Our customers' 5 to 6 kVA online rack UPSs run too briefly on their own batteries.
We need a rackmount external battery pack, 4,000 a year.

1. Nominal 192 V. The UPS charges by holding 218 V across the whole battery, without balancing cells. It stops discharging at 164 V and draws up to 41 A.
2. At least 1,700 Wh nominal.
3. A cable with plug for the UPS's port (keyed three-pole flat-contact housing, 75 A, with earth), and a matching socket for the next pack. Up to ten packs are chained.
4. The UPS reads voltage, temperature and identity through four-pole data sockets, one in and one out; panel cut-out 8 x 14 mm.
5. 19 inch rack, 3U, M6 holes 465.1 mm apart. Everything behind the posts passes 450 mm. At most 750 mm behind the post faces, loose cable not counted, and 40 mm in front.
6. Our rails support the underside along both sides and carry 110 kg. Each also captures a guide flange, 50 mm long and 70 mm high, its faces 6 and 8 mm from the pack's side, centred 439.5 mm behind the post faces and 44 mm above the underside.
7. One person changes worn batteries from the front aisle, without tools, while the pack goes on backing up the UPS. Nothing lifted weighs over 20 kg or slips out unexpectedly. A stuck part may be pulled with 200 N.
8. Nothing can be connected the wrong way round. A 12 mm test finger touches nothing live, with any battery removed.
9. From the earth point to any exposed metal panel: 0.1 ohm at most.
10. 0 to 40 °C in still room air, no fan. Battery gas must escape.
11. The maker is a sheet-metal and plastics shop. Its press brake cannot fold a channel deeper than it is wide.

**Design reasoning**

## What the UPS fixes

A charger that holds one voltage and balances nothing suits lead-acid: 218 V over sixteen 12 V blocks is 13.6 V each. At 192 V, 1,700 Wh needs 8.9 Ah. Two parallel strings of 5 Ah blocks give 10 Ah, or 1,920 Wh, from 32 blocks. Each block measures 90 x 70 x 101 mm, 107 over its tabs, and weighs 1.9 kg.

The load cases are 41 A near cut-off, about 700 N of batteries on the floor, and a 200 N pull on a stuck battery.

## Dividing 61 kg of blocks

| Choice | Option | Result |
|---|---|---|
| Cells | Lithium | Needs balancing that the charger lacks |
| | One string of 9 Ah blocks | 1,728 Wh, but removing any part stops the pack |
| | **Two strings of 5 Ah** | One string stays on during a swap |
| Modules | Two of 16 blocks | 30.4 kg of blocks alone, over 20 kg |
| | Eight of 4 blocks | Four fit abreast, so four hide behind others |
| | **Four of 8 blocks** | About 17.6 kg each, all at the front |
| Block direction | 70 mm across the case | Five rows; a 16-block string does not fill whole rows, so one pulled row can open both strings |
| | **90 mm across** | Four rows, two to a string |
| Connection | Blind contacts at the rear | A heavy module with 1.2 mm of play a side lands on contacts nobody can see |
| | **Plug at the front, by hand** | Seen and felt; polarised |

Eight blocks take 560 mm of a 571 mm module. The case is 432 wide, 130 high and 635 deep. Each module is 95 mm wide and slides in a liner 97.4 mm wide inside.

## A thin floor under heavy modules

Supported only at its sides, a flat 1.2 mm floor 430 mm wide and 615 deep would sag 38 mm by the simple strip formula (5wL⁴/384EI, w = 1.6 N/mm). At 3 mm it would still sag 2.5 mm and weigh 3.7 kg more.

So the floor stays 1.2 mm, and a centre divider holds up its middle. The divider's web stands about 120 mm high and is riveted to floor, cover, front frame and rear bulkhead. Each half alone would sag 38 / 16 = 2.4 mm as a flat strip; with ribs and divider, the sag is still to be worked out. Four cross ribs in each half of the floor, 3.3 mm high, carry the liners. Their hollows also hide the liner rivets. These are semi-tubular, because a blind rivet's 4.5 mm tail would stand out below the floor.

## Drawing out 17.6 kg without dropping it

The liner's tongue lies on the frame's sill, so the module meets no step. After 264 mm of travel a sprung catch in its lid strikes the frame's header, overlapping it by 3 mm. The module's centre of mass is then still about 45 mm inside the sill's front edge. The user takes the weight, presses the pad and draws on.

The plug sits above the module, and a channel in the lid passes 2.3 mm under its socket. That channel also stops a module from going in upside down.

Two doors close the front. Their outer tongues hook behind the frame, and two captive thumb screws clamp both doors to the centre post. The shut door stands 1.5 mm ahead of the module handles and keeps the modules in. A snap-on lattice bezel covers the doors.

## Fuses where the currents meet

Both strings, the UPS cable and the chain socket each reach the plus bus of one board through a 50 A fuse of their own. The first cable carries the whole 41 A however many packs follow. At 10 mm² that is 4.1 A/mm². Inside the modules, 6 mm² wire carries half: 20.5 / 6 = 3.4 A/mm². Each module has a further 50 A fuse in one of its jumpers.

The board mounts on a rear access plate, and its wires have slack so that the plate tilts out. The chain socket sits under a steel shroud, open to one side.

## Materials and processes at 4,000 a year

| Pieces | Material | Process and what it asks |
|---|---|---|
| Floor, cover, sides, rear panel, front frame, shroud | DC01, 1.2 mm | Turret punch, brake where folded, powder coat; bend reliefs, masked earth lands |
| Doors | DC01, 2 mm | The same, with a cluster tool for the vents |
| Divider, bulkhead, access plate | Galvanised DX51D, 1.2 mm | Turret punch, brake where folded |
| Liners, top guides (16,000 each) | DX51D, 1.2 mm | Progressive die, then brake |
| Trays (16,000) | DX51D, 1 mm | Progressive die; walls deeper than the width rule out the brake |
| Lids (16,000) | DX51D, 1 mm | Roll forming; one section throughout, holes first |
| Module fronts (16,000) | DC01, 1 mm | Progressive die, brake, powder coat |
| Rack ears | DC01, 2.5 mm | Compound die, brake, powder coat |
| Rail cleats | DC01, 2 mm | Blanked, dished, pierced, zinc plated |
| Bezel, catches, plug grip | PC-ABS V0 | Injection moulding; draft, slides for the bezel's hooks |
| Handles | PA6-GF30 | Injection moulding |
| Strain reliefs | TPE | Moulded over the cable |
| Insulators, foam pads | PC V0 film, foam | Steel-rule die |
| Bus board | FR4, 2.4 mm | Two copper layers, etched and soldered |

## Bought parts

Blocks, fuses and clips, terminal blocks, flat-contact connectors, data sockets, receptacles, temperature probe, grommets, ties, rivets, screws and clinch hardware are bought.

## Building from the floor up

1. Rivet the liners and bulkhead to the floor while both faces are open, then add the divider.
2. Fit sockets and wires to the top guides; rivet the guides in.
3. Complete the rear panel and front frame separately, then fit them.
4. Add the cover, whose tab shuts in the cable's strain relief, then the sides.
5. Wire the board with its plate tilted out; screw the plate on. Close the plug's grip.
6. Rivet each front into its tray, load and connect the blocks, rivet on the lid.
7. Slide in and plug the modules; fit doors, cleats, ears and bezel.

## Check against the brief

| Need | Verdict |
|---|---|
| 1. 192 V, 41 A | Voltage met: 16 x 12 V. Wires at most 4.1 A/mm² with both strings on; temperature rise to be tested |
| 2. 1,700 Wh | Met: 1,920 Wh nominal |
| 3. Cable and chain | Plug and socket met: 75 A, with earth; ten packs together to be tested |
| 4. Data | Two sockets fitted; the monitor circuit and its headers aren't in the model yet, and must be added and tested |
| 5. Rack | Met: 130.5 mm high, 675.5 of 750 mm behind the post faces, 33.5 of 40 mm in front. Width, 448 of 450 mm over the cleats, awaits a tolerance sum |
| 6. Rails | Met: 91 of 110 kg; flanges at 6 to 8 mm, centred 439.5 mm behind the post faces and 44 mm up |
| 7. Swap | Met for tools, access and mass (about 17.6 kg). Catch to be tested; plug's maker to confirm parting at 20.5 A |
| 7. 200 N pull | On an outer module, the nearer ear takes 168 N at a 15.3 mm lever: 19 MPa against DC01's yield of 140 MPa, met. Handle, its screws and the plugs' pull loops to be tested |
| 8. Reversal | Power plugs met: 3.5 mm bevels on one side only of each nose, 0.2 mm play. Data plugs to be tested; in and out sockets are alike, so the circuit must take either |
| 8. Finger | Socket mouths are 9.4 and 10.4 mm high, under 12; full test to be done |
| 9. Earth | To be tested; the painted ears' screws still need toothed washers |
| 10. Climate, gas | No fan; 216 vents of 4 mm in each door. To be tested |
| 11. Brake | Met: trays are formed in a die |

These weak spots stay open:

- If the mains fails during a swap, one string carries all 41 A, or 6.8 A/mm² in the module wires. I estimate that it is flat in two to three minutes, with the wire about 25 K warmer. This needs a test, and the buyer's answer on so short a backup.
- The cleats leave only 1 mm a side between the posts. If tolerances use this up, the case must narrow.
- Earthing of doors and shroud relies on toothed washers biting lands that must stay free of powder.
- The doors overlap the sill by only 0.5 mm, so they depend on their tongues and screws for position. Their lower edges must reach further down, and the bezel's wall, only 1 mm below them, must make room.

design.py (build123d, millimetres) builds the pieces and their assembly, and ends with product, the parts list, where each made piece names the folder of its shop programs. Its other words: bodies: what moves as one, the first standing still; joins: how the copies of a body hold; joints: a tree, each at 0 in the pose drawn; after: joints that move first; holds_by: the pair that keeps a setting, or hand, or load; stops: copies that meet at the end of a range; cables: drawn only; order: each copy with the way it comes from, and how far; show: about six seconds of the product at work; comes_out: pulls right out; limbs: a latch, tab or flap that bends as part of its piece; yearly: how many are made in a year; spec: the ratings, loads, sizes and flows of such a product; tools: tool points with their payload. Part 1 of 2:

FILE: design.py
"""Rack-mount external battery pack for a UPS: 192 V, 10 Ah, 3U, four slide-in modules."""
from math import cos, radians, sin, tan

from build123d import *


# Case: x across, y from the rear face to the front, z up
WIDTH, HEIGHT, DEPTH, T = 432, 130, 635, 1.2
MID = HEIGHT / 2
INNER = WIDTH / 2 - T  # inside face of a side panel
FLAT = INNER - 2 * T  # where the bend of a side flange begins
SEAM, FLANGE, TAB = 615, 20, 17  # front edge of floor and cover, their side flanges, the other flanges
SEAM_SLITS, SEAM_SLIT = (-153, 0, 153), 50  # in the cover's front edge
PAN_FLANGE_Y, CORNER_TAB_Y = (30, 578), (582, 606)  # side flanges of floor and cover, the floor's tabs inside the frame
RIVET_HOLE, RIVET_HEAD, RIVET_SINK, RIVET_TAIL = 3.3, 5.8, 0.75, 4.5
M3_CLEAR, M4_CLEAR, M3_CLINCH, M4_CLINCH = 3.4, 4.5, 4.2, 5.4
WIDE_BARREL = 5.4  # of the M3 standoffs on which the sockets' plastic housings seat
RIVET_Z = (14.5, 115.5)
REAR_RIVET_Y, PAN_RIVET_Y, FRAME_RIVET_Y, EDGE_RIVET = 20, (168, 295, 466), 590, 9
BULKHEAD_RIVETS = [(61, 26), (61, 85)]
TOP_RIVET_X, DIVIDER_RIVET_X, DIVIDER_RIVET_Y = (-66, 22, 200), -9.5, (182, 440)
TOWER_HOLES, SMALL_HOLE = [(161, 109), (369, 109)], 3.3
NOTCH_X, NOTCH_DEPTH, NOTCH_Z = 209.2, 8, (29, 49)  # corner notches for the bezel, from mid height
POST, WINDOW_X, HEADER, DOOR_NUT, POST_RIVET_Z = 17, 206.5, 124, 49, 35
DIVIDER_X, DIVIDER_Y = 7, (66, 455)
STOP_Y = 44  # face of the bulkhead

# Bays
BAY_X = (157.5, 57.5, -57.5, -157.5)
LINER_W, LINER_H, LINER_Y, LINER_TONGUE = 99.8, 14, (70, 629), 93
RIB, RIB_X, RIB_Y = (186, 16, 6, 3.3), 108, range(110, 591, 160)  # across each half of the floor: length, width, radius, height
BAY_Z = 2 * T + RIB[3]
SILL = BAY_Z - T  # the liners lie on it
GUIDE_H, GUIDE_EDGE, GUIDE_SHORT, GUIDE_RIVET_X, GUIDE_RIVET_Y = 17, 39, 465, (-23, 23), 623
SKID, SKID_AT = (190, 6, 2.5, 4.8), (-32, 516)  # rib in the top guide, 1.1 over the lid: length, width, radius, height
BRIDGE, BRIDGE_Y = (18, 12, 3), (450, 290, 130)  # tie points in the top guide: length, width, height
BAY_SOCKET_Y, BAY_SCREW_Y, BAY_STANDOFF = 567, (530, 548), 4  # the screws stand in the web between the poles
POLE2_W, POLE2_H, POLE2_L, POLE2_NOSE, POLE2_PITCH = 37, 13, 45, 12, 16  # two-pole flat-contact housing, 50 A
POLE2_KEY = 3.5  # bevel under each side of its nose
POLE2_Z, PLUG_LANE, HEAD_RECESS = HEIGHT - T - BAY_STANDOFF - POLE2_H / 2, (44, 125), 2.5
WIRE_D, HARNESS_D = 5, 6  # 6 mm2 on the blocks' tabs, 10 mm2 in the case and the cable
HARNESS_X, HARNESS_Z = 14.5, 116  # each wire has its own grommet in the bulkhead
PROBE_D, PROBE_Y = 7.2, (36, 70)  # thermistor over the blocks of bay 2

# Module: origin at its lower rear edge
MOD_W, MOD_H, MOD_L, MOD_T = 95, 116, 571, 1.0
BLOCK_W, BLOCK_L, BLOCK_H, BLOCKS = 90, 70, 101, 8  # 12 V 5 Ah block
POLE_X, POLE_Y, POLE_H = 35.5, 24, 6  # its 6.35 x 0.8 push-on tabs
BARREL_X, BARREL_Z, BARREL_D, BARREL_L = 26, 105.4, 6.4, 12  # crimp of the flag receptacle on a tab
LINK_X, LINK_D, LINK_L, LINK_JUMPER = 29, 11.5, 46, 4  # the module's fuse lies in this jumper
CHANNEL_W, CHANNEL_Z, LIP = 44, MOD_T + BLOCK_H + 0.8, 13  # the lid's channel passes 2.3 under the bay socket
LID_Y = (3, MOD_L - 1.5)
BEAD, BEAD_Z, BEAD_PITCH = (165, 6, 2.5, 0.8), (18, 84), 177  # three stiffening beads in each row
LID_RIVET_Y, LID_RIVET_Z, FRONT_RIVET_Z, FRONT_RIVET_IN = (40, 245, 530), 108.5, (12, 94), 8  # the lid's stand between the blocks' tabs
SLOT, WALL_SLOT_AT, LID_SLOT_AT = (10, 3), (500, 111), (-39, 524)
HANDLE_W, HANDLE_H, HANDLE_OUT, HANDLE_BAR, HANDLE_Z = 74, 10, 18.5, 4.5, 14
LEAD_HOLE, LEAD_AT = 14, (-33.5, 104)  # both leads leave the module here
LEAD_BEND, LEAD_LOOP_Z = 15, 68  # they hang in a loop behind the door, which lets the plug come out
FOAM, FOAM_Z = (76, 60, 12), 56  # drawn free, 3 into the first block
FILM, SHOULDER_X = (21, 560, 0.5), 34
CATCH_Y, CATCH_W, CATCH_T, CATCH_ROOT, CATCH_RIVET_Y = 381, 15, 3, 21, (6, 16)  # part-way catch under the lid
PAD_FRONT, BARB_FACE, BARB_REAR, BARB_W, PAD_TOP, BARB_TOP = -10, -55, -69, 11, 2.7, 6.3  # from the catch's root

# Rear
PLATE_X, PLATE_W, PLATE_Z, PLATE_NOTCH = -44, 300, (7.5, 124.5), (16, 9)
PLATE_SCREWS = [(PLATE_X + x, z) for x in (-144, 144) for z in (22, 112.5)] + [(-60, 120.5)]
BOARD_X, BOARD_Z, BOARD_W, BOARD_H, BOARD_T, STANDOFF = -45, 62, 260, 100, 2.4, 8
BOARD_HOLES = [(x, y) for x in (-125, 125) for y in (-45, 45)] + [(-33, -5)]
TERMINALS = [(55, 8, 0), (85, -26, 0), (-105, 2, 90), (-105, -26, 90)]  # strings 1 and 2, cable, chain
TERMINAL_PITCH, TERMINAL_D, TERMINAL_H, TERMINAL_ENTRY = 10.16, 19, 30, 10
FUSES = [(10, 6), (10, -26), (-66, 6), (-46, -26)]  # in the order of the terminals; the minus passes between the last two
FUSE_D, FUSE_L, FUSE_AXIS, CLIP_PITCH = 14.3, 51, 12, 39  # 14 x 51 cartridge
PIN_D, PIN_ROW = 2, 10  # solder pins of terminals and fuse clips
DATA_HEADERS, PROBE_HEADER = [(-115, 34), (-107.5, 34)], (-52, 39.2)
CABLE_AT, CABLE_D = (124, 113.5), 16
BOOT_L, BOOT_D = 26, (25, 21)  # strain relief
BOOT_NECK, BOOT_GROOVE, BOOT_FLANGE, BOOT_R = 19, 1.5, (30, 21, 4), 3  # its square neck and inner flange
CABLE_NOTCH = 34  # it drops in from above, and a tab of the cover shuts it in
BOOT_SLOTS, BOOT_SLOT = (8, 14, 20), 2.4
PORT_X, PORT_Z, PORT_HOLE = (164.5, 186.5), 113, (8, 14)
REAR_HOLES = [(146.5, 118), (207, 118), (207, 106)]
SHROUD_X, SHROUD_H, SHROUD_OUT, SHROUD_FOOT = (112, 197), 52, 23, 206.5
CHAIN_X, CHAIN_SCREW_X, CHAIN_WIRE_X, WIRE_HOLE = (123, 165), 158, 180, 10  # socket and wires under the shroud
SHROUD_SCREW_X, SPINE_W, SPINE_H = (155, 175.5), 9, 6
EARTH_SCREW, EARTH_STUD = (158, 23), (178, 23)
POLE3_W, POLE3_H, POLE3_NOSE, POLE3_BODY, POLE3_REAR, POLE3_PITCH = 44, 15, 27, 11, 14, 15.5  # three-pole flat-contact housing, 75 A
LOBE_W, LOBE_H, LOBE_KEY, CONTACT_DEPTH = (13, 12, 13), 10, 3.5, 10  # only the lobes' undersides are bevelled
GRIP_L, GRIP_W, GRIP_H, GRIP_WALL, GRIP_WAIST, GRIP_SWEEP = 44, 56, 12.5, 1.5, 2.5, 70
COLLAR_L, COLLAR_W, COLLAR_H = 6, 50, 10.5
GRIP_DIMPLES = [(23, -17), (23, 17)]
GRIP_SCREWS, GRIP_SEAT = [(33.5, -18), (33.5, 18)], 2.5  # clear of the cores

# Rack fittings. 19 inch rack, 3U: 482.6 across, holes 465.1 apart, 450 between the posts
RACK_W, RACK_HOLES, RACK_Z, RACK_SLOT = 482.6, 465.1, (-44.45, -28.575, 28.575, 44.45), (10, 7)
EAR_T, EAR_H, EAR_Y, EAR_HOLE = 2.5, 130.5, (580, 652), 5
EAR_SCREWS = [(y, z) for y in (592, 616) for z in (MID - 20, MID + 20)]
CLEAT_AT, CLEAT_W, CLEAT_H, CLEAT_T, CLEAT_BOSS, CLEAT_PITCH = (210, 44), 50, 70, 2, (50, 11, 5, 6), 38

# Doors and bezel
DOOR_T, DOOR_H, DOOR_LIP, DOOR_LIP_X, DOOR_ANGLE = 2, 122, 11, (42, 184), 30
DOOR_EDGE, KEYHOLE_X = (-0.5, 4.3), (7.7, 36)  # inner edge at the screw it hangs on and at the other; opening for a head
DOOR_TONGUES, TONGUE_L = [(-58.5, -50.5), (-26, 26), (50.5, 58.5)], 12  # the outer two fill the window's height
VENT_D, VENT_PITCH, VENT_COUNT, VENT_X = 4, 8, (18, 12), 112
THUMB_HEAD, THUMB_HEIGHT, THUMB_L, THUMB_PITCH, THUMB_TURNS = 16, 3.5, 20, 0.7, 14
THUMB_LIFT = THUMB_TURNS * THUMB_PITCH
BEZEL_WALL, BEZEL_ROWS = 2.5, [(0, 424.6, 129, 4), (17, 424, 128.4, 4), (48, 408, 122, 8)]  # depth, width, height, radius
BEZEL_DEPTH = BEZEL_ROWS[-1][0]
CELL_PITCH, CELL_COUNT, CELL = (10, 5.25), (39, 20), (8.5, 6.8, 1.1)  # opening: width, height, upright side
CELL_DRAFT = 2
RECESS_X, RECESS_H, RECESS_Z = 204.5, 65, (22, 37)
HOOK_T, HOOK_ROOT, HOOK_L, HOOK_SLIT, HOOK_PLAY = 3, 15, 6.5, 2, 0.2
HOOK_BARB, HOOK_ANGLE, HOOK_LEAD = 0.8, 55, (1.5, 3)

SIDES = (1, -1)
UP, DOWN, REAR, FRONT = (0, 0, 1), (0, 0, -1), (0, -1, 0), (0, 1, 0)
BASE = (Align.CENTER, Align.CENTER, Align.MIN)


def at(point, out):
    """A place on a face, with z pointing out of it."""
    return Plane(point, x_dir=(0, 1, 0) if out[0] else (1, 0, 0), z_dir=out).location


def on_sides(points, x=WIDTH / 2, sides=SIDES):
    return [at((s * x, y, z), (s, 0, 0)) for s in sides for y, z in points]


def on_rear(points, y=0, out=REAR):
    return [at((x, y, z), out) for x, z in points]


def on_top(points, z=HEIGHT, out=UP):
    return [at((x, y, z), out) for x, y in points]


# Where the fasteners stand
REAR_SIDE_RIVETS = [(REAR_RIVET_Y, z) for z in RIVET_Z]
FRAME_SIDE_RIVETS = [(FRAME_RIVET_Y, z) for z in RIVET_Z]
CORNER_RIVET = FRAME_SIDE_RIVETS[0]  # through side, frame and floor
PAN_SIDE_RIVETS = [[(y, z) for y in PAN_RIVET_Y] for z in RIVET_Z]
SIDE_RIVETS = REAR_SIDE_RIVETS + FRAME_SIDE_RIVETS + BULKHEAD_RIVETS + PAN_SIDE_RIVETS[0] + PAN_SIDE_RIVETS[1]
COVER_RIVETS = on_top([(x, EDGE_RIVET) for x in TOP_RIVET_X] + [(DIVIDER_RIVET_X, y) for y in DIVIDER_RIVET_Y])
FLOOR_RIVETS = on_top([(x, y) for y in (STOP_Y + EDGE_RIVET, EDGE_RIVET) for x in (-150, 150)] + [(0, y) for y in RIB_Y], 0, DOWN)  # the first two lie under modules
LINER_RIVETS = on_top([(x, y) for x in BAY_X for y in RIB_Y], BAY_Z)
HEADER_RIVETS = on_top([(x + u, GUIDE_RIVET_Y) for x in BAY_X for u in GUIDE_RIVET_X])
GUIDE_RIVETS = on_top([(u, STOP_Y - EDGE_RIVET) for u in GUIDE_RIVET_X], HEIGHT - T)  # top guide to bulkhead
POST_RIVETS = on_rear([(0, MID + k * POST_RIVET_Z) for k in (-1, 0, 1)], DEPTH, FRONT) + on_top([(0, GUIDE_RIVET_Y)], 0, DOWN)
SPINE_RIVETS = on_rear([(0, MID + z) for z in (-40, 0, 40)], STOP_Y - T)  # divider to bulkhead
LID_RIVETS = on_sides([(y, LID_RIVET_Z) for y in LID_RIVET_Y], MOD_W / 2)
FRONT_RIVETS = on_sides([(MOD_L - FRONT_RIVET_IN, z) for z in FRONT_RIVET_Z], MOD_W / 2)
FRONT_SINKS = [p * Pos(0, 0, -2 * MOD_T) * Rot(180, 0, 0) for p in FRONT_RIVETS]
CATCH = Pos(SHOULDER_X, CATCH_Y, MOD_H - MOD_T)
CATCH_RIVETS = on_top([(0, y) for y in CATCH_RIVET_Y], -CATCH_T, DOWN)
CLEAT_SCREWS = [(CLEAT_AT[0], CLEAT_AT[1] + s * CLEAT_PITCH / 2) for s in SIDES]
DOOR_NUTS = [(0, MID + s * DOOR_NUT) for s in SIDES]
BAY_SCREWS = [(x, y) for x in BAY_X for y in BAY_SCREW_Y]
BOARD_POSTS = [(BOARD_X - x, BOARD_Z + y) for x, y in BOARD_HOLES]
SHROUD_SCREWS = [(x, MID) for x in SHROUD_SCREW_X]
CHAIN_SCREWS = [(CHAIN_SCREW_X, MID + s * POLE3_PITCH / 2) for s in SIDES]  # in the webs between the poles
CHAIN_Y = T + POLE3_H / 2 - SHROUD_OUT
CHAINED = Plane((SHROUD_X[0], CHAIN_Y, MID), (-1, 0, 0), REAR).location  # where the next pack's plug seats
CHAIN_WIRES = [(CHAIN_WIRE_X, MID + k * POLE3_PITCH) for k in (1, 0, -1)]
HARNESS_HOLES = [(x + s * HARNESS_X, HARNESS_Z) for x in BAY_X for s in SIDES] + [(BAY_X[1], HARNESS_Z)]  # the last takes the probe
HANDLE_X = [s * (HANDLE_W - HANDLE_H) / 2 for s in SIDES]
RIBS = on_top([(s * RIB_X, y) for s in SIDES for y in RIB_Y], 0)
SKIDS, BRIDGES = ([p * Rot(0, 0, 90) for p in on_top(points, HEIGHT - T, DOWN)] for points in ([SKID_AT], [(0, y) for y in BRIDGE_Y]))
WALL_SLOTS = on_sides([WALL_SLOT_AT], MOD_W / 2)
BEADS = [at((s * MOD_W / 2, MOD_L / 2 + k * BEAD_PITCH, z), (-s, 0, 0)) for s in SIDES for z in BEAD_Z for k in (-1, 0, 1)]
BLOCK_Y = [MOD_T + BLOCK_L * (BLOCKS - 0.5 - k) for k in range(BLOCKS)]
TAB_Y = [y + (-1) ** k * POLE_Y for k, y in enumerate(BLOCK_Y)]


def folded(axis, span, points, t=T):
    """Sheet that runs along an axis over span, folded at radius t; points give its mid-plane on the other two axes."""
    plane = {"x": Plane.YZ.offset(span[0]), "y": Plane.XZ.offset(-span[1]), "z": Plane.XY.offset(span[0])}[axis]
    with BuildPart() as sheet:
        with BuildSketch(plane):
            with BuildLine():
                FilletPolyline(*points, radius=1.5 * t)
            trace(line_width=t)
        extrude(amount=span[1] - span[0], dir=plane.z_dir)
    return sheet.part


def channel(a, b, web, tip):
    """Mid-plane of a U: legs at a and b, from the web to their tips."""
    return [(a, tip), (a, web), (b, web), (b, tip)]


def turned(points):
    return [(v, u) for u, v in points]


def block(x, y, z, mode=Mode.ADD):
    """A box between the given limits."""
    with Locations((sum(x) / 2, sum(y) / 2, sum(z) / 2)):
        Box(abs(x[1] - x[0]), abs(y[1] - y[0]), abs(z[1] - z[0]), mode=mode)


def cut(x, y, z):
    block(x, y, z, Mode.SUBTRACT)


def holes(places, d, depth=4):
    with Locations(*places):
        Hole(d / 2, depth)


def countersinks(places):
    with Locations(*places):
        CounterSinkHole(RIVET_HOLE / 2, RIVET_HEAD / 2, 2 * T, 120)


def slots(places):
    with BuildPart() as punch:
        with BuildSketch():
            SlotOverall(*SLOT)
        extrude(amount=-MOD_T)
    add([place * punch.part for place in places], mode=Mode.SUBTRACT)


def drafted(face, height, taper):
    with BuildPart() as solid:
        extrude(face, height, taper=taper)
    return solid.part


def emboss(places, length, width, radius, height, t):
    """Flat-topped forms with walls at 45 degrees; the places lie on the hollow side."""
    with BuildSketch() as foot:
        RectangleRounded(length + 2 * height, width + 2 * height, radius + height)
    form = drafted(foot.sketch, height, 45)
    add([place * Pos(0, 0, t) * form for place in places])
    add([place * form for place in places], mode=Mode.SUBTRACT)


def revolved(*profile):
    with BuildPart() as solid:
        with BuildSketch(Plane.XZ):
            with BuildLine():
                Polyline(*profile, close=True)
            make_face()
        revolve(axis=Axis.Z)
    return solid.part


def pan(z, way):
    """Floor or cover: a sheet with its outside at z and two flanges that stand inside the side panels."""
    with BuildPart() as sheet:
        add(folded("y", PAN_FLANGE_Y, channel(T / 2 - INNER, INNER - T / 2, z + way * T / 2, z + way * FLANGE)))
        block((T - FLAT, FLAT - T), (0, SEAM), (z, z + way * T))
        for ends in ((0, PAN_FLANGE_Y[0] - 2), (PAN_FLANGE_Y[1] + 2, SEAM)):  # reliefs of 2 beside the flanges
            block((-INNER, INNER), ends, (z, z + way * T))
    return sheet.part


def corner_notches(side):
    for s in SIDES:
        cut((side * NOTCH_X, side * WIDTH), (DEPTH - NOTCH_DEPTH, DEPTH), [MID + s * z for z in NOTCH_Z])


def make_floor():
    with BuildPart() as floor:
        add(pan(0, 1))
        for s in SIDES:
            cut((s * (FLAT - 2 * T), s * INNER), (PAN_FLANGE_Y[1], CORNER_TAB_Y[1] + 2), (0, T))
        add(folded("y", CORNER_TAB_Y, channel(1.5 * T - INNER, INNER - 1.5 * T, T / 2, FLANGE)))
        emboss(RIBS, *RIB, T)  # they carry the liners and hide their rivets' tails
        holes(LINER_RIVETS + on_sides(PAN_SIDE_RIVETS[0] + [CORNER_RIVET]), RIVET_HOLE)
        countersinks(FLOOR_RIVETS)
    return floor.part


def make_cover():
    (x, z), top = CABLE_AT, HEIGHT - T / 2
    with BuildPart() as cover:
        add(pan(HEIGHT, -1))
        cut([x + s * (CABLE_NOTCH / 2 + 1.5) for s in SIDES], (0, 3 * T), (MID, HEIGHT))
        add(folded("x", [x - s * (CABLE_NOTCH / 2 - 0.5) for s in SIDES], [(T / 2, z + BOOT_NECK / 2 + 0.2), (T / 2, top), (TAB, top)]))
        with Locations(*on_top([(u, SEAM) for u in SEAM_SLITS])):
            Box(SEAM_SLIT, 2 * T, 2 * T, mode=Mode.SUBTRACT)
        holes(on_sides(PAN_SIDE_RIVETS[1]), RIVET_HOLE)
        countersinks(COVER_RIVETS)
    return cover.part


def side_panel(side):
    with BuildPart() as panel:
        block((side * INNER, side * WIDTH / 2), (0, DEPTH), (0, HEIGHT))
        corner_notches(side)
        countersinks(on_sides(SIDE_RIVETS, sides=[side]))
        holes(on_sides(CLEAT_SCREWS), M4_CLINCH)
        holes(on_sides(EAR_SCREWS), M4_CLEAR)
        holes(on_sides(TOWER_HOLES), SMALL_HOLE)
    return panel.part


def make_right_side():
    return side_panel(1)


def make_left_side():
    return side_panel(-1)


def make_rear_panel():
    with BuildPart() as panel:
        add(folded("x", (-FLAT, FLAT), turned(channel(1.5 * T, HEIGHT - 1.5 * T, T / 2, TAB))))
        add(folded("z", (3 * T, HEIGHT - 3 * T), channel(T / 2 - INNER, INNER - T / 2, T / 2, PAN_FLANGE_Y[0] - 2)))
        with Locations(*on_rear([(BOARD_X, BOARD_Z)])):
            Box(BOARD_W + 6, BOARD_H + 3, 4 * T, mode=Mode.SUBTRACT)  # the board passes through
        with Locations(*on_rear([(x, PORT_Z) for x in PORT_X])):
            Box(*PORT_HOLE, 4 * T, mode=Mode.SUBTRACT)
        holes(COVER_RIVETS + FLOOR_RIVETS + on_sides(REAR_SIDE_RIVETS), RIVET_HOLE)
        holes(on_rear(PLATE_SCREWS + [EARTH_SCREW]), M4_CLINCH, 2)
        holes(on_rear(CHAIN_SCREWS), WIDE_BARREL)
        holes(on_rear([(SHROUD_FOOT, MID)]), M3_CLINCH)
        holes(on_rear([EARTH_STUD]), 5)
        for width, s in zip((CABLE_NOTCH, BOOT_NECK), SIDES):
            cut((CABLE_AT[0] - width / 2, CABLE_AT[0] + width / 2), (0, TAB), (CABLE_AT[1] + s * BOOT_NECK / 2, HEIGHT))
        holes(on_rear(CHAIN_WIRES), WIRE_HOLE)
        holes(on_rear(REAR_HOLES), SMALL_HOLE)
    return panel.part


def make_front_frame():
    face = DEPTH - T / 2
    with BuildPart() as frame:
        add(folded("x", (-FLAT, FLAT), turned(channel(T / 2, HEIGHT - T / 2, face, SEAM))))
        add(folded("z", (2 * T, HEIGHT - 2 * T), channel(T / 2 - INNER, INNER - T / 2, face, PAN_FLANGE_Y[1] + 2)))
        for s in SIDES:
            cut((s * POST / 2, s * WINDOW_X), (SEAM, DEPTH), (SILL, HEADER))
            corner_notches(s)
        for x in BAY_X:
            cut([x + s * PLUG_LANE[0] / 2 for s in SIDES], (SEAM, DEPTH), (MID, PLUG_LANE[1]))
        countersinks(HEADER_RIVETS + POST_RIVETS)
        holes(on_sides(FRAME_SIDE_RIVETS), RIVET_HOLE)
        holes(on_sides(EAR_SCREWS) + on_rear(DOOR_NUTS, DEPTH), M4_CLINCH)
    return frame.part

def make_divider():  # the spine that carries the middle of the floor
    web, front, rear = DIVIDER_X - T / 2, DEPTH - 1.5 * T, STOP_Y + T / 2
    with BuildPart() as divider:
        add(folded("y", (DIVIDER_Y[0], front - 1.5 * T), [(-DIVIDER_X, 1.5 * T), (web, 1.5 * T), (web, HEIGHT - 6)]))
        add(folded("y", DIVIDER_Y, [(DIVIDER_RIVET_X - DIVIDER_X, HEIGHT - 1.5 * T), (web, HEIGHT - 1.5 * T), (web, MID)]))
        add(folded("z", [MID - s * (POST_RIVET_Z + 6) for s in SIDES], [(-DIVIDER_X, front), (web, front), (web, SEAM)]))
        add(folded("z", (8, HEIGHT - 8), [(-DIVIDER_X, rear), (web, rear), (web, DIVIDER_Y[0] + 10)]))
        holes(COVER_RIVETS + FLOOR_RIVETS + POST_RIVETS + SPINE_RIVETS, RIVET_HOLE)
    return divider.part


def make_bulkhead():
    web, top = STOP_Y - T / 2, HEIGHT - 2.5 * T
    with BuildPart() as bulkhead:
        add(folded("x", (-FLAT, FLAT), [(STOP_Y + TAB, 1.5 * T), (web, 1.5 * T), (web, top), (STOP_Y - TAB, top)]))
        add(folded("z", (FLANGE + 0.5, HEIGHT - FLANGE - 0.5), channel(T / 2 - INNER, INNER - T / 2, web, BULKHEAD_RIVETS[0][0] + 7)))
        holes(FLOOR_RIVETS + on_sides(BULKHEAD_RIVETS) + [Pos(x, 0) * p for x in BAY_X for p in GUIDE_RIVETS], RIVET_HOLE)
        holes(on_rear(HARNESS_HOLES, STOP_Y), WIRE_HOLE)
        countersinks(SPINE_RIVETS)
    return bulkhead.part


def make_liner():  # the track in which a module slides; its tongue lies on the sill, so there is no step
    with BuildPart() as liner:
        add(folded("y", LINER_Y, channel((T - LINER_W) / 2, (LINER_W - T) / 2, -T / 2, LINER_H - T)))
        block((-LINER_TONGUE / 2, LINER_TONGUE / 2), (LINER_Y[1], DEPTH - 0.2), (-T, 0))
        countersinks(on_top([(0, y) for y in RIB_Y], 0))
    return liner.part


def bridge_form():
    length, width, height = BRIDGE
    with BuildPart() as form:
        with BuildSketch(Plane.XZ):
            Trapezoid(length, height, 45, align=(Align.CENTER, Align.MIN))
        extrude(amount=width / 2, both=True)
    return form.part


def make_top_guide():  # holds a module upright and its tail down, carries socket and wires, and stays the bulkhead
    x, z, tip, bridge = (LINER_W - T) / 2, HEIGHT - 1.5 * T, HEIGHT - T - GUIDE_H, bridge_form()
    with BuildPart() as guide:
        block((-GUIDE_EDGE, GUIDE_EDGE), (STOP_Y - TAB, LINER_Y[1]), (HEIGHT - 2 * T, HEIGHT - T))
        for s, start in zip(SIDES, (GUIDE_SHORT, LINER_Y[0])):  # the short flange leaves room for the divider's
            add(folded("y", (start, LINER_Y[1]), [(s * x, tip), (s * x, z), (0, z)]))
        emboss(SKIDS, *SKID, T)
        add([p * Pos(0, 0, T) * bridge for p in BRIDGES])
        add([p * bridge for p in BRIDGES], mode=Mode.SUBTRACT)
        holes(on_top([(u, GUIDE_RIVET_Y) for u in GUIDE_RIVET_X]), RIVET_HOLE)
        holes(on_top([(0, y) for y in BAY_SCREW_Y]), WIDE_BARREL)
        countersinks(GUIDE_RIVETS)
    return guide.part


def make_access_plate():
    left, right = PLATE_X - PLATE_W / 2, PLATE_X + PLATE_W / 2
    tab_x, tab_z = PLATE_SCREWS[-1]
    with BuildPart() as plate:
        block((left, right), (-T, 0), (PLATE_Z[0] + PLATE_NOTCH[1], PLATE_Z[1]))
        block((left + PLATE_NOTCH[0], right - PLATE_NOTCH[0]), (-T, 0), PLATE_Z)
        block((tab_x - 7, tab_x + 7), (-T, 0), (tab_z, tab_z + 6.5))
        holes(on_rear(PLATE_SCREWS), M4_CLEAR)
        holes(on_rear(BOARD_POSTS), M3_CLINCH)
    return plate.part


def make_shroud():  # open to the left, where the next pack's plug goes in; a toothed washer on a bare land of its foot earths it
    face, end = T / 2 - SHROUD_OUT, SHROUD_X[1] - T / 2
    with BuildPart() as shroud:
        add(folded("x", (SHROUD_X[0], SHROUD_X[1] - 2 * T), turned(channel(MID + (T - SHROUD_H) / 2, MID + (SHROUD_H - T) / 2, face, 0))))
        add(folded("z", (MID - SHROUD_H / 2 + 2 * T, MID + SHROUD_H / 2 - 2 * T), [(CHAIN_WIRE_X, face), (end, face), (end, -T / 2), (FLAT, -T / 2)]))
        cut((SHROUD_X[0], SHROUD_X[0] + 7), (-SHROUD_OUT, T - SHROUD_OUT), (MID - 8, MID + 8))  # takes the rib on the plug's grip
        holes(on_rear(SHROUD_SCREWS + [(SHROUD_SCREW_X[1], MID + 11)], -SHROUD_OUT) + on_rear([(SHROUD_FOOT, MID)]), M3_CLEAR)
    return shroud.part


def make_ear():
    web, face = (WIDTH + EAR_T) / 2, EAR_Y[1] - EAR_T / 2
    with BuildPart() as ear:
        add(folded("z", (-EAR_H / 2, EAR_H / 2), [(web, EAR_Y[0]), (web, face), (RACK_W / 2, face)], EAR_T))
        fillet(ear.edges().filter_by(Axis.Y).group_by(Axis.X)[-1] + ear.edges().filter_by(Axis.X).group_by(Axis.Y)[0], 2.5)
        holes(on_sides([(y, z - MID) for y, z in EAR_SCREWS]), EAR_HOLE)
        with BuildSketch(Plane.XZ.offset(-EAR_Y[1])):
            with Locations(*[(RACK_HOLES / 2, z) for z in RACK_Z]):
                SlotOverall(*RACK_SLOT)  # M6 rack screws
        extrude(amount=EAR_T, mode=Mode.SUBTRACT)
    return ear.part


def cleat_form(lift, margin=0):
    """A block whose top is the cleat's hollow face or, lifted by the sheet's thickness, its other face."""
    length, width, radius, height = CLEAT_BOSS
    wider = height + lift * tan(radians(22.5))
    with BuildPart() as form:
        with BuildSketch(Plane.XY.offset(lift)):
            RectangleRounded(CLEAT_H + margin, CLEAT_W + margin, 2)
        extrude(amount=-20 - lift)
        with BuildSketch(Plane.XY.offset(lift)):
            RectangleRounded(length + 2 * wider, width + 2 * wider, radius + wider)
        extrude(amount=height, taper=45)
        fillet(form.faces().filter_by(Plane.XY).sort_by(Axis.Z)[1].inner_wires()[0].edges(), 2 * CLEAT_T - lift)
        fillet(form.edges().group_by(Axis.Z)[-1], CLEAT_T + lift)
    return form.part


def make_cleat():  # its flange rides in the slot of the rack rail
    hollow = cleat_form(0)
    with BuildPart() as cleat:
        add(cleat_form(CLEAT_T))
        add(hollow, mode=Mode.SUBTRACT)
        holes([(s * CLEAT_PITCH / 2, 0, CLEAT_BOSS[3]) for s in SIDES], M4_CLEAR)
    return cleat.part


def make_door():  # its tongues slide behind the frame as its keyholes slide under both thumb screws
    t, half, slope = DOOR_T, DOOR_H / 2, radians(DOOR_ANGLE)
    knee = WINDOW_X - (T + t / 2) / tan(slope) - (t / 2 + 0.2) / sin(slope)
    root = knee - 2 * t
    with BuildPart() as door:
        add(folded("x", DOOR_LIP_X, turned(channel(t / 2 - half, half - t / 2, t / 2, DOOR_LIP)), t))
        block((DOOR_EDGE[0], root), (0, t), (2 * t - half, half - 2 * t))
        for ends in ((DOOR_EDGE[0], DOOR_LIP_X[0] - t), (DOOR_LIP_X[1] + t, root)):  # they lie on sill and header
            block(ends, (0, t), (-half, half))
        cut(DOOR_EDGE, (0, t), (-half, t))  # passes the other door's edge
        for z in (-DOOR_NUT, DOOR_NUT):
            cut((DOOR_EDGE[0], KEYHOLE_X[0]), (0, t), (z - M4_CLEAR / 2, z + M4_CLEAR / 2))
            cut(KEYHOLE_X, (0, t), (z - THUMB_HEAD / 2 - 0.4, z + THUMB_HEAD / 2 + 0.4))
        for span in DOOR_TONGUES:
            add(folded("z", span, [(root, t / 2), (knee, t / 2), (knee + TONGUE_L * cos(slope), t / 2 - TONGUE_L * sin(slope))], t))
        with Locations(*on_rear([(VENT_X, 0)])), GridLocations(VENT_PITCH, VENT_PITCH, *VENT_COUNT):
            Hole(VENT_D / 2, 2 * t)
    return door.part


def bezel_body(wall=0):
    with BuildPart() as body:
        for depth, w, h, r in BEZEL_ROWS:
            with BuildSketch(Plane.XY.offset(depth)):
                RectangleRounded(w - 2 * wall, h - 2 * wall, r - wall)
        loft(ruled=True)
    return body.part


def bezel_room():
    """The bezel's hollow, with a pad behind each finger recess."""
    with BuildSketch(Plane.XY.offset(BEZEL_DEPTH).reverse()) as pads:
        with Locations(*[(s * (RECESS_X - BEZEL_WALL - 0.3 + 10), 0) for s in SIDES]):
            Rectangle(20, RECESS_H + 2 * BEZEL_WALL + 1)
    return bezel_body(BEZEL_WALL) - drafted(pads.sketch, BEZEL_DEPTH - RECESS_Z[0] + BEZEL_WALL, 1)


def hook_leads():
    """The wedges that bevel the tips of tongues and hooks on the inside."""
    x, (side, length) = BEZEL_ROWS[0][1] / 2 - BEZEL_WALL, HOOK_LEAD
    with BuildPart() as wedges:
        with BuildSketch(Plane.XZ):
            Polygon((x, length - HOOK_L), (x, -length - HOOK_L), (x + 2 * side, -length - HOOK_L), align=None)
            mirror(about=Plane.YZ)
        extrude(amount=MID, both=True)
    return wedges.part


def bezel_rim():
    x, low, outer = BEZEL_ROWS[0][1] / 2, NOTCH_Z[0] + HOOK_PLAY, NOTCH_Z[1] - HOOK_PLAY
    inner, barb, rise = outer - HOOK_T, NOTCH_Z[1] + HOOK_BARB, 1 / tan(radians(HOOK_ANGLE))
    tongue = [(low, 0), (inner - HOOK_SLIT, 0), (inner - HOOK_SLIT, -HOOK_L), (low + HOOK_LEAD[0], -HOOK_L), (low, HOOK_LEAD[1] - HOOK_L)]
    hook = [(inner, 0), (outer, 0), (outer, -T), (barb, -T - (barb - outer) * rise), (barb, -2.5), (inner + 1.5, -HOOK_L), (inner, -HOOK_L)]
    leads = hook_leads()
    with BuildPart() as rim:
        add(bezel_body())
        add(bezel_room(), mode=Mode.SUBTRACT)
        for s in SIDES:
            with BuildSketch(Plane((s * RECESS_X, 0, sum(RECESS_Z) / 2), (0, 1, 0), (s, 0, 0))):
                RectangleRounded(RECESS_H, RECESS_Z[1] - RECESS_Z[0], 2)
            extrude(amount=10, taper=-2, mode=Mode.SUBTRACT)
            for k in SIDES:  # a rigid tongue and a hook with a ramp each way share each corner notch
                for y, outline in ((inner - HOOK_SLIT, tongue), (outer, hook)):
                    cut((s * (x - 4), s * (x + 1)), (k * y, k * (y + HOOK_SLIT)), (0, HOOK_ROOT))
                    with BuildSketch(Plane.YZ.offset(s * (x - BEZEL_WALL / 2))):
                        with BuildLine():
                            Polyline([(k * u, z) for u, z in outline], close=True)
                        make_face()
                    extrude(amount=BEZEL_WALL / 2, both=True)
        add(leads, mode=Mode.SUBTRACT)
    return rim.part


def lattice_pin(cell):
    with BuildPart() as pin:
        extrude(cell, -BEZEL_WALL)
        draft(pin.faces().filter_by(Plane.XY, reverse=True), Plane.XY, CELL_DRAFT)
    return pin.part


def lattice_pins():
    """The openings, wider toward the inside; odd rows end in half cells."""
    w, h, side = (v / 2 for v in CELL)
    with BuildSketch() as cell:
        Polygon((0, h), (-w, side), (-w, -side), (0, -h), (w, -side), (w, side), align=None)
    whole, first, last = map(lattice_pin, (cell.sketch, *(split(cell.sketch, Plane.YZ, keep) for keep in (Keep.TOP, Keep.BOTTOM))))
    rows = [[whole] * CELL_COUNT[0], [first, *[whole] * (CELL_COUNT[0] - 1), last]] * (CELL_COUNT[1] // 2)
    return [Pos((k - (len(row) - 1) / 2) * CELL_PITCH[0], (n - (len(rows) - 1) / 2) * CELL_PITCH[1], BEZEL_DEPTH) * pin for n, row in enumerate(rows) for k, pin in enumerate(row)]


def make_bezel():
    _, w, h, r = BEZEL_ROWS[-1]
    plate = extrude(Pos(0, 0, BEZEL_DEPTH) * RectangleRounded(w - 2, h - 2, r - 1), -BEZEL_WALL)
    edge, *cells = (solid.faces().sort_by(Axis.Z) for solid in (plate, *lattice_pins()))
    faces = [Face(edge[k].outer_wire(), [cell[k].outer_wire() for cell in cells]) for k in (0, -1)]
    return bezel_rim().fuse(Solid(Shell(faces + [wall for walls in (edge, *cells) for wall in walls[1:-1]])))


def make_tray():
    wall, top = (MOD_W - MOD_T) / 2, MOD_H - 0.5
    with BuildPart() as tray:
        add(folded("y", (2 * MOD_T, MOD_L), channel(-wall, wall, MOD_T / 2, top), MOD_T))
        for s in SIDES:  # returns that hold the last block
            add(folded("z", (4, top), [(s * CHANNEL_W / 2, MOD_T / 2), (s * wall, MOD_T / 2), (s * wall, 10)], MOD_T))
        emboss(BEADS, *BEAD, MOD_T)
        countersinks(LID_RIVETS + FRONT_RIVETS)
        slots(WALL_SLOTS)
    return tray.part


def make_lid():
    lip, top, wall, floor = MOD_W / 2 - 1.5 * MOD_T, MOD_H - MOD_T / 2, (CHANNEL_W - MOD_T) / 2, CHANNEL_Z + MOD_T / 2
    half = [(wall, floor), (wall, top), (lip, top), (lip, MOD_H - LIP)]
    with BuildPart() as lid:
        add(folded("y", LID_Y, [(-x, z) for x, z in half[::-1]] + half, MOD_T))
        holes(LID_RIVETS + [CATCH * p for p in CATCH_RIVETS], RIVET_HOLE)
        slots([Pos(*LID_SLOT_AT, MOD_H) * Rot(0, 0, 90)])
        cut([SHOULDER_X + s * (BARB_W / 2 + 0.7) for s in SIDES], (CATCH_Y + BARB_REAR - 0.3, CATCH_Y + PAD_FRONT + 0.7), (LID_RIVET_Z, MOD_H))  # for the catch
    return lid.part


def catch_shape(wall=0):
    """Pad and barb or, a wall inside them, the pocket that cores them out."""
    rear, step, high = BARB_REAR + wall, BARB_FACE - wall, 2 * BARB_TOP
    with BuildPart() as shape:
        with BuildSketch(), Locations((0, (PAD_FRONT + BARB_REAR) / 2)):
            Rectangle(BARB_W - 2 * wall, PAD_FRONT - BARB_REAR - 2 * wall)
        extrude(amount=BARB_TOP + 1, taper=1)
        with BuildSketch(Plane.YZ):
            Polygon((rear, PAD_TOP), (BARB_FACE - 4, BARB_TOP), (step, BARB_TOP), (step, PAD_TOP), (0, PAD_TOP), (0, high), (rear, high), align=None)
        extrude(amount=BARB_W, both=True, mode=Mode.SUBTRACT)
    return Pos(0, 0, -wall) * shape.part


def make_catch():  # its barb meets the header, 3 deep, before the module tips, and sinks when the pad is pressed
    barb, pocket = catch_shape(), catch_shape(CATCH_T)
    with BuildPart() as catch:
        add(barb)
        block((-CATCH_W / 2, CATCH_W / 2), (BARB_REAR, CATCH_ROOT), (-CATCH_T, 0))
        add(pocket, mode=Mode.SUBTRACT)
        holes(CATCH_RIVETS, RIVET_HOLE)
    return catch.part


def make_module_front():
    leg, face = MOD_W / 2 - 1.5 * MOD_T, MOD_L - MOD_T / 2
    with BuildPart() as front:
        add(folded("z", (3, CHANNEL_Z - 1.5), channel(-leg, leg, face, MOD_L - LIP), MOD_T))
        block((1.5 * MOD_T - leg, leg - 1.5 * MOD_T), (MOD_L - MOD_T, MOD_L), (1.5 * MOD_T, MOD_H))
        cut((MOD_T - CHANNEL_W / 2, CHANNEL_W / 2 - MOD_T), (0, MOD_L), (CHANNEL_Z + MOD_T, MOD_H))
        countersinks(FRONT_SINKS)  # flush inside, so a long row of blocks passes the rivets
        holes(on_rear([(x, HANDLE_Z) for x in HANDLE_X], MOD_L), 4)
        holes(on_rear([LEAD_AT], MOD_L), LEAD_HOLE)
    return front.part


def make_handle():
    with BuildPart() as handle:
        with BuildSketch():
            RectangleRounded(HANDLE_W, HANDLE_H, 3)
        extrude(amount=HANDLE_OUT, taper=1)
        fillet(handle.edges().group_by(Axis.Z)[-1], 2)
        with BuildSketch(Plane.XZ) as gap:
            Trapezoid(HANDLE_W - 2 * HANDLE_H, HANDLE_OUT - HANDLE_BAR, 88, align=(Align.CENTER, Align.MIN))
            fillet(gap.vertices().group_by(Axis.Y)[-1], 2)
        extrude(amount=HANDLE_H, both=True, mode=Mode.SUBTRACT)
        with Locations(*[(x, 0) for x in HANDLE_X]):
            Cone(1.5, 1.35, HANDLE_OUT - 3, align=BASE, mode=Mode.SUBTRACT)
    return handle.part


def rounded_sheet(width, length, thickness):
    with BuildPart() as sheet:
        with BuildSketch():
            RectangleRounded(width, length, 2)
        extrude(amount=thickness)
    return sheet.part


def make_foam_pad():  # presses the row of blocks together
    return rounded_sheet(*FOAM)


def make_insulator():  # lines the lid over the tabs; its window passes the catch
    strip = rounded_sheet(*FILM)
    with BuildPart() as film:
        add(strip)
        cut([s * (CATCH_W + 1) / 2 for s in SIDES], [MOD_L / 2 - CATCH_Y - y for y in (BARB_REAR - 1, CATCH_ROOT + 1)], (0, FILM[2]))
    return film.part


def grip_outline(inset):
    x0, x1, y = COLLAR_L + inset, GRIP_L - inset, GRIP_W / 2 - inset
    with BuildSketch() as outline:
        with Locations(((x0 + x1) / 2, 0)):
            Rectangle(x1 - x0, 2 * y + 2)
            with GridLocations(0, 2 * (y - GRIP_WAIST + GRIP_SWEEP + inset), 1, 2):
                Circle(GRIP_SWEEP + inset, mode=Mode.SUBTRACT)
        fillet(outline.vertices(), 3 - inset)
    return outline.sketch


def grip_body(inset=0):
    """Half of the grip, or with an inset its hollow; the parting is z = 0."""
    with BuildPart() as body:
        extrude(grip_outline(inset), GRIP_H - inset, taper=1)
        fillet(body.edges().group_by(Axis.Z)[-1], max(2 - inset, 0.6))
        with BuildSketch():
            with Locations((inset, 0)):
                RectangleRounded(3 * COLLAR_L / 2 + 2 - inset, COLLAR_W - 2 * inset, 2.5 - inset, align=(Align.MIN, Align.CENTER))
        extrude(amount=COLLAR_H - inset, taper=1)
    return body.part


def grip_mouths():
    """The openings for the plug's waist and the strain relief's neck."""
    with BuildPart() as mouths:
        with BuildSketch(Plane.YZ.offset(-8)):
            Trapezoid(POLE3_W - 1.4, POLE3_H / 2 - 0.75, 89, align=(Align.CENTER, Align.MIN))
        extrude(amount=11)
        with BuildSketch(Plane.YZ.offset(GRIP_L - 1)) as neck:
            Trapezoid(BOOT_NECK + 0.2, BOOT_NECK / 2, 89, align=(Align.CENTER, Align.MIN))
            fillet(neck.vertices().group_by(Axis.Y)[-1], BOOT_R)
        extrude(amount=2.5, both=True)
    return mouths.part

def grip_shell(boss):
    with BuildPart() as shell:
        add(grip_body())
        add([grip_body(GRIP_WALL), grip_mouths()], mode=Mode.SUBTRACT)
        with Locations(*GRIP_SCREWS):
            Cone(boss / 2, boss / 2 + 0.2, GRIP_H - 1, align=BASE)
    return shell.part


def make_grip_top():
    with BuildPart() as top:
        add(grip_shell(6))
        with Locations(*GRIP_SCREWS):
            Cone(1.25, 1.1, GRIP_H - 1.2, align=BASE, mode=Mode.SUBTRACT)
        holes(on_top(GRIP_DIMPLES, GRIP_H), 2.5, 0.5)
        block((-6, 1), (-1.5, 1.5), (POLE3_H / 2 + 0.2, COLLAR_H - 0.5))  # rib
    return top.part


def grip_counterbores():
    return [Pos(x, y, GRIP_SEAT) * Cone(3, 3.2, GRIP_H, align=BASE) for x, y in GRIP_SCREWS]


def make_grip_bottom():
    bores = grip_counterbores()
    with BuildPart() as bottom:
        add(grip_shell(9))
        add(bores, mode=Mode.SUBTRACT)
        holes(GRIP_SCREWS, 3.2)
    return bottom.part


def make_strain_relief():
    bore, (width, height, thick) = CABLE_D / 2, BOOT_FLANGE
    with BuildPart() as boot:
        add(revolved((bore, 0), (BOOT_D[0] / 2, 0), (BOOT_D[0] / 2, 4), (BOOT_D[1] / 2, BOOT_L), (bore, BOOT_L)))
        fillet(boot.edges().group_by(Axis.Z)[-1].sort_by(SortBy.LENGTH)[-1], 1)
        for z, size, depth in ((0, (BOOT_NECK, BOOT_NECK), BOOT_GROOVE), (-BOOT_GROOVE, (width, height), thick)):
            with BuildSketch(Plane.XY.offset(z)):
                RectangleRounded(*size, BOOT_R)
                Circle(bore, mode=Mode.SUBTRACT)
            extrude(amount=-depth)
        for k, z in enumerate(BOOT_SLOTS):  # each groove keeps two bridges, a quarter turn from the last
            with BuildSketch(Plane.XY.offset(z)):
                Circle(BOOT_D[0])
                Circle(bore + 1.2, mode=Mode.SUBTRACT)
                Rectangle(3 * BOOT_D[0], 3, rotation=90 * k, mode=Mode.SUBTRACT)
            extrude(amount=BOOT_SLOT / 2, both=True, mode=Mode.SUBTRACT)
    return boot.part


def make_board():  # bus, fuses and monitor
    with BuildPart() as board:
        Box(BOARD_W, BOARD_H, BOARD_T, align=BASE)
        holes(BOARD_HOLES, 3.2)
        with Locations(*[Pos(x, y) * Rot(0, 0, a) for x, y, a in TERMINALS]), GridLocations(TERMINAL_PITCH, PIN_ROW, 2, 2):
            Hole(PIN_D / 2)
        with Locations(*FUSES), GridLocations(CLIP_PITCH, PIN_ROW, 2, 2):
            Hole(PIN_D / 2)
    return board.part


# Bought parts
def make_block():
    with BuildPart() as battery:
        Box(BLOCK_W, BLOCK_L, BLOCK_H, align=BASE)
        for s in SIDES:
            block((s * (POLE_X + 4), s * (POLE_X + 4.8)), (POLE_Y - 3.175, POLE_Y + 3.175), (BLOCK_H, BLOCK_H + POLE_H))
            block((s * (POLE_X - 4), s * (POLE_X + 4)), (POLE_Y - 3.175, POLE_Y + 3.175), (BLOCK_H + POLE_H - 0.8, BLOCK_H + POLE_H))
    return battery.part


def make_receptacle():  # pushed onto a 6.35 x 0.8 tab, which it grips 0.04 tight
    blade = MOD_T + BLOCK_H + POLE_H - 0.4
    with BuildPart() as receptacle:
        block((BARREL_X, POLE_X + 3.8), (-4.5, 4.5), (blade - 2.6, blade + 1.5))
        with Locations(at((BARREL_X, 0, BARREL_Z), FRONT)):
            Cylinder(BARREL_D / 2, BARREL_L)
        cut((POLE_X - 4.2, POLE_X + 4), (-3.25, 3.25), (blade - 0.38, blade + 0.38))
    return receptacle.part


def module_nose(play=0):
    """Section of the plug's nose. Turned over, its square corners butt on the socket's face, so no module is plugged in reversed."""
    with BuildSketch(Plane.XZ) as nose:
        Rectangle(POLE2_W - 4 + 2 * play, POLE2_H - 4 + 2 * play)
        chamfer(nose.vertices().group_by(Axis.Y)[0], POLE2_KEY)
    return nose.sketch


def make_module_plug():
    with BuildPart() as plug:
        block((-POLE2_W / 2, POLE2_W / 2), (0, POLE2_L), (-POLE2_H / 2, POLE2_H / 2))
        fillet(plug.edges().filter_by(Axis.Y), 1.5)
        extrude(module_nose(), POLE2_NOSE)
        chamfer(plug.edges().group_by(Axis.Y)[0], 2)
        holes(on_rear([(s * POLE2_PITCH / 2, 0) for s in SIDES], POLE2_L), 8, 6)
        holes([(0, POLE2_L / 2, 0)], 5, POLE2_H)
    return plug.part


def make_bay_socket():
    with BuildPart() as socket:
        block((-POLE2_W / 2, POLE2_W / 2), (-POLE2_L, 0), (-POLE2_H / 2, POLE2_H / 2))
        extrude(module_nose(0.2), POLE2_NOSE + 0.5, mode=Mode.SUBTRACT)
        holes(on_rear([(s * POLE2_PITCH / 2, 0) for s in SIDES], -POLE2_L), 8, POLE2_L - POLE2_NOSE - 3)
        with Locations(*on_top([(0, y - BAY_SOCKET_Y) for y in BAY_SCREW_Y], -POLE2_H / 2, DOWN)):
            CounterBoreHole(M3_CLEAR / 2, 3, HEAD_RECESS, POLE2_H)
    return socket.part


def plug_nose(play=0):
    """Three lobes on a web. Turned over, their square corners butt on the socket's face before any contact is near."""
    with BuildPart() as nose:
        with BuildSketch(Plane.YZ.offset(-POLE3_BODY)) as lobes:
            for k, width in zip((-1, 0, 1), LOBE_W):
                with Locations((k * POLE3_PITCH, 0)):
                    Rectangle(width + 2 * play, LOBE_H + 2 * play)
            chamfer(lobes.vertices().group_by(Axis.Y)[0], LOBE_KEY)
            fillet(lobes.vertices().group_by(Axis.Y)[-1], 1)
            Rectangle(2 * POLE3_PITCH, 2.5 + 2 * play)
        extrude(amount=-POLE3_NOSE - 2 * play)
    return nose.part


def make_cable_plug():
    with BuildPart() as plug:
        block((-POLE3_BODY, 0), (-POLE3_W / 2, POLE3_W / 2), (-POLE3_H / 2, POLE3_H / 2))
        block((0, GRIP_WALL + 0.3), (1 - POLE3_W / 2, POLE3_W / 2 - 1), (1 - POLE3_H / 2, POLE3_H / 2 - 1))  # waist
        block((GRIP_WALL + 0.3, POLE3_REAR), (-POLE3_W / 2, POLE3_W / 2), (-POLE3_H / 2, POLE3_H / 2))
        add(plug_nose())
        with Locations(*[(-POLE3_BODY - POLE3_NOSE, k * POLE3_PITCH, 0) for k in (-1, 0, 1)]):
            Box(2 * CONTACT_DEPTH, 8, 4, mode=Mode.SUBTRACT)  # the contacts lie deep in these slots
        with Locations((-POLE3_BODY - POLE3_NOSE, -POLE3_PITCH - 4, LOBE_H / 2)):
            Box(18, 2, 2, mode=Mode.SUBTRACT)  # groove at the tip
        holes([(-8.5, 0, 0)], 3, POLE3_H)
    return plug.part


def make_chain_socket():  # its pockets are narrower than a finger, and its blades end 17 behind their mouths
    face, pockets = T - SHROUD_OUT, CHAINED * plug_nose(0.2)
    with BuildPart() as socket:
        block(CHAIN_X, (face, face + POLE3_H), (MID - POLE3_W / 2 - 2, MID + POLE3_W / 2 + 2))
        block((CHAIN_X[1], CHAIN_WIRE_X), (face, face + SPINE_H), (MID - SPINE_W / 2, MID + SPINE_W / 2))  # the earth wire passes under it
        add(pockets, mode=Mode.SUBTRACT)
        holes(on_rear(SHROUD_SCREWS, face), 3, SPINE_H - 0.5)  # blind brass inserts
        with Locations(*on_rear(CHAIN_SCREWS, face)):
            CounterBoreHole(M3_CLEAR / 2, 3, HEAD_RECESS, POLE3_H)
    return socket.part


def make_data_port():
    w, h = PORT_HOLE
    with BuildPart() as port:
        with BuildSketch():
            RectangleRounded(w + 3, h + 5, 3.5)
        extrude(amount=2.5)
        block((0.1 - w / 2, w / 2 - 0.1), (0.1 - h / 2, h / 2 - 0.1), (-12, 0))
        with BuildSketch(Plane.YZ):  # snap wings
            Polygon((-h / 2 - 0.5, -T), (1 - h / 2, -8), (h / 2 - 1, -8), (h / 2 + 0.5, -T), align=None)
        extrude(amount=1.5, both=True)
        block((-2, 2), (-4, 4), (-7, 2.5), Mode.SUBTRACT)
    return port.part


def make_terminal():  # its solder pins are left off
    with BuildPart() as terminal:
        Box(2 * TERMINAL_PITCH, TERMINAL_D, TERMINAL_H, align=BASE)
        poles = [s * TERMINAL_PITCH / 2 for s in SIDES]
        holes(on_rear([(x, TERMINAL_ENTRY) for x in poles], TERMINAL_D / 2) + on_top([(x, 0) for x in poles], TERMINAL_H), 7, 6)
    return terminal.part


def make_fuse():
    r, end = FUSE_D / 2, FUSE_L / 2
    return revolved((0, -end), (r, -end), (r, 12 - end), (r - 0.4, 12 - end), (r - 0.4, end - 12), (r, end - 12), (r, end), (0, end))


def make_fuse_clip():  # drawn sprung over the fuse and without its solder pins
    strip, foot = 0.8, PIN_ROW
    with BuildPart() as clip:
        with BuildSketch(Plane.YZ):
            Rectangle(foot, FUSE_AXIS, align=(Align.CENTER, Align.MIN))
            with Locations((0, FUSE_AXIS)):
                Circle(FUSE_D / 2 + strip)
                Circle(FUSE_D / 2 - 0.04, mode=Mode.SUBTRACT)
                Rectangle(FUSE_D - 1.5, FUSE_D, align=(Align.CENTER, Align.MIN), mode=Mode.SUBTRACT)
            with Locations((0, strip)):
                Rectangle(foot - 2 * strip, FUSE_AXIS, align=(Align.CENTER, Align.MIN), mode=Mode.SUBTRACT)
        extrude(amount=6.5, both=True)
    return clip.part


def make_cable_tie():  # pulled tight round a bridge and the two wires under it
    strap, height = 1.2, HARNESS_D + T
    with BuildPart() as tie:
        with BuildSketch(Plane.XZ) as loop:
            Rectangle(BRIDGE[1], height, align=(Align.CENTER, Align.MAX))
            bundle = fillet(loop.vertices().group_by(Axis.Y)[0], HARNESS_D / 2)
            offset(amount=strap)
            add(bundle, mode=Mode.SUBTRACT)
        extrude(amount=1.8, both=True)
        block((HARNESS_D, HARNESS_D + 4.6), (-3.1, 3.1), (-height, -0.8))
    return tie.part


def make_grommet(hole, bore):
    """Push-in grommet: a collar outside, a tapered lip inside."""
    r, t = hole / 2, T
    return revolved((bore / 2, 2), (r + 1.2, 2), (r + 2, 1.2), (r + 2, 0), (r, 0), (r, -t), (r + 0.8, -t), (r - 0.5, -t - 2.5), (bore / 2, -t - 2.5))


def make_ring_terminal():
    with BuildPart() as lug:
        with BuildSketch():
            with Locations((2, 0)):
                SlotOverall(13.5, 9.5)
            Circle(5.3 / 2, mode=Mode.SUBTRACT)
        extrude(amount=1.7)
        with Locations(at((7.5, 0, 2.75), (1, 0, 0))):
            Cylinder(2.75, 10.75, align=BASE)
    return lug.part


def make_rivet(grip):
    """Countersunk blind rivet, as set."""
    return revolved((0, -0.5), (0.9, -0.5), (0.9, 0), (RIVET_HEAD / 2, 0), (1.6, -RIVET_SINK), (1.6, -grip), (2.3, -grip), (2.3, -grip - 1), (1.4, -grip - RIVET_TAIL), (0, -grip - RIVET_TAIL))


def make_flush_rivet(grip):
    """Solid rivet, squeezed flush into a countersink on each side."""
    return revolved((0, 0), (RIVET_HEAD / 2, 0), (1.6, -RIVET_SINK), (1.6, RIVET_SINK - grip), (RIVET_HEAD / 2, -grip), (0, -grip))


def make_tubular_rivet(grip):
    """Domed semi-tubular rivet, its end rolled over."""
    return revolved((0, 1.1), (2.2, 0.8), (3.25, 0.3), (3.25, 0), (1.6, 0), (1.6, -grip), (2.4, -grip), (2.2, -grip - 0.7), (1.1, -grip - 0.7), (1.1, 1 - grip), (0, 1 - grip))


def make_sunk_tubular_rivet(grip):
    """Countersunk semi-tubular rivet, its end rolled over, where a blind rivet's tail has no room."""
    return revolved((0, 0), (RIVET_HEAD / 2, 0), (1.6, -RIVET_SINK), (1.6, -grip), (2.4, -grip), (2.2, -grip - 0.7), (1.1, -grip - 0.7), (1.1, 1 - grip), (0, 1 - grip))


def make_screw(d, length, head, height):
    """Pan head with a cross recess."""
    with BuildPart() as screw:
        add(revolved((0, -length), (0.38 * d, -length), (d / 2, 0.12 * d - length), (d / 2, 0), (head / 2, 0), (head / 2, height / 2), (0.3 * head, height), (0, height)))
        with Locations((0, 0, height)), PolarLocations(0, 2, angular_range=180):
            Box(0.5 * head, 0.2 * d, height, mode=Mode.SUBTRACT)
    return screw.part


def make_ring(bore, outside, height):
    return revolved((bore / 2, 0), (outside / 2, 0), (outside / 2, height), (bore / 2, height))
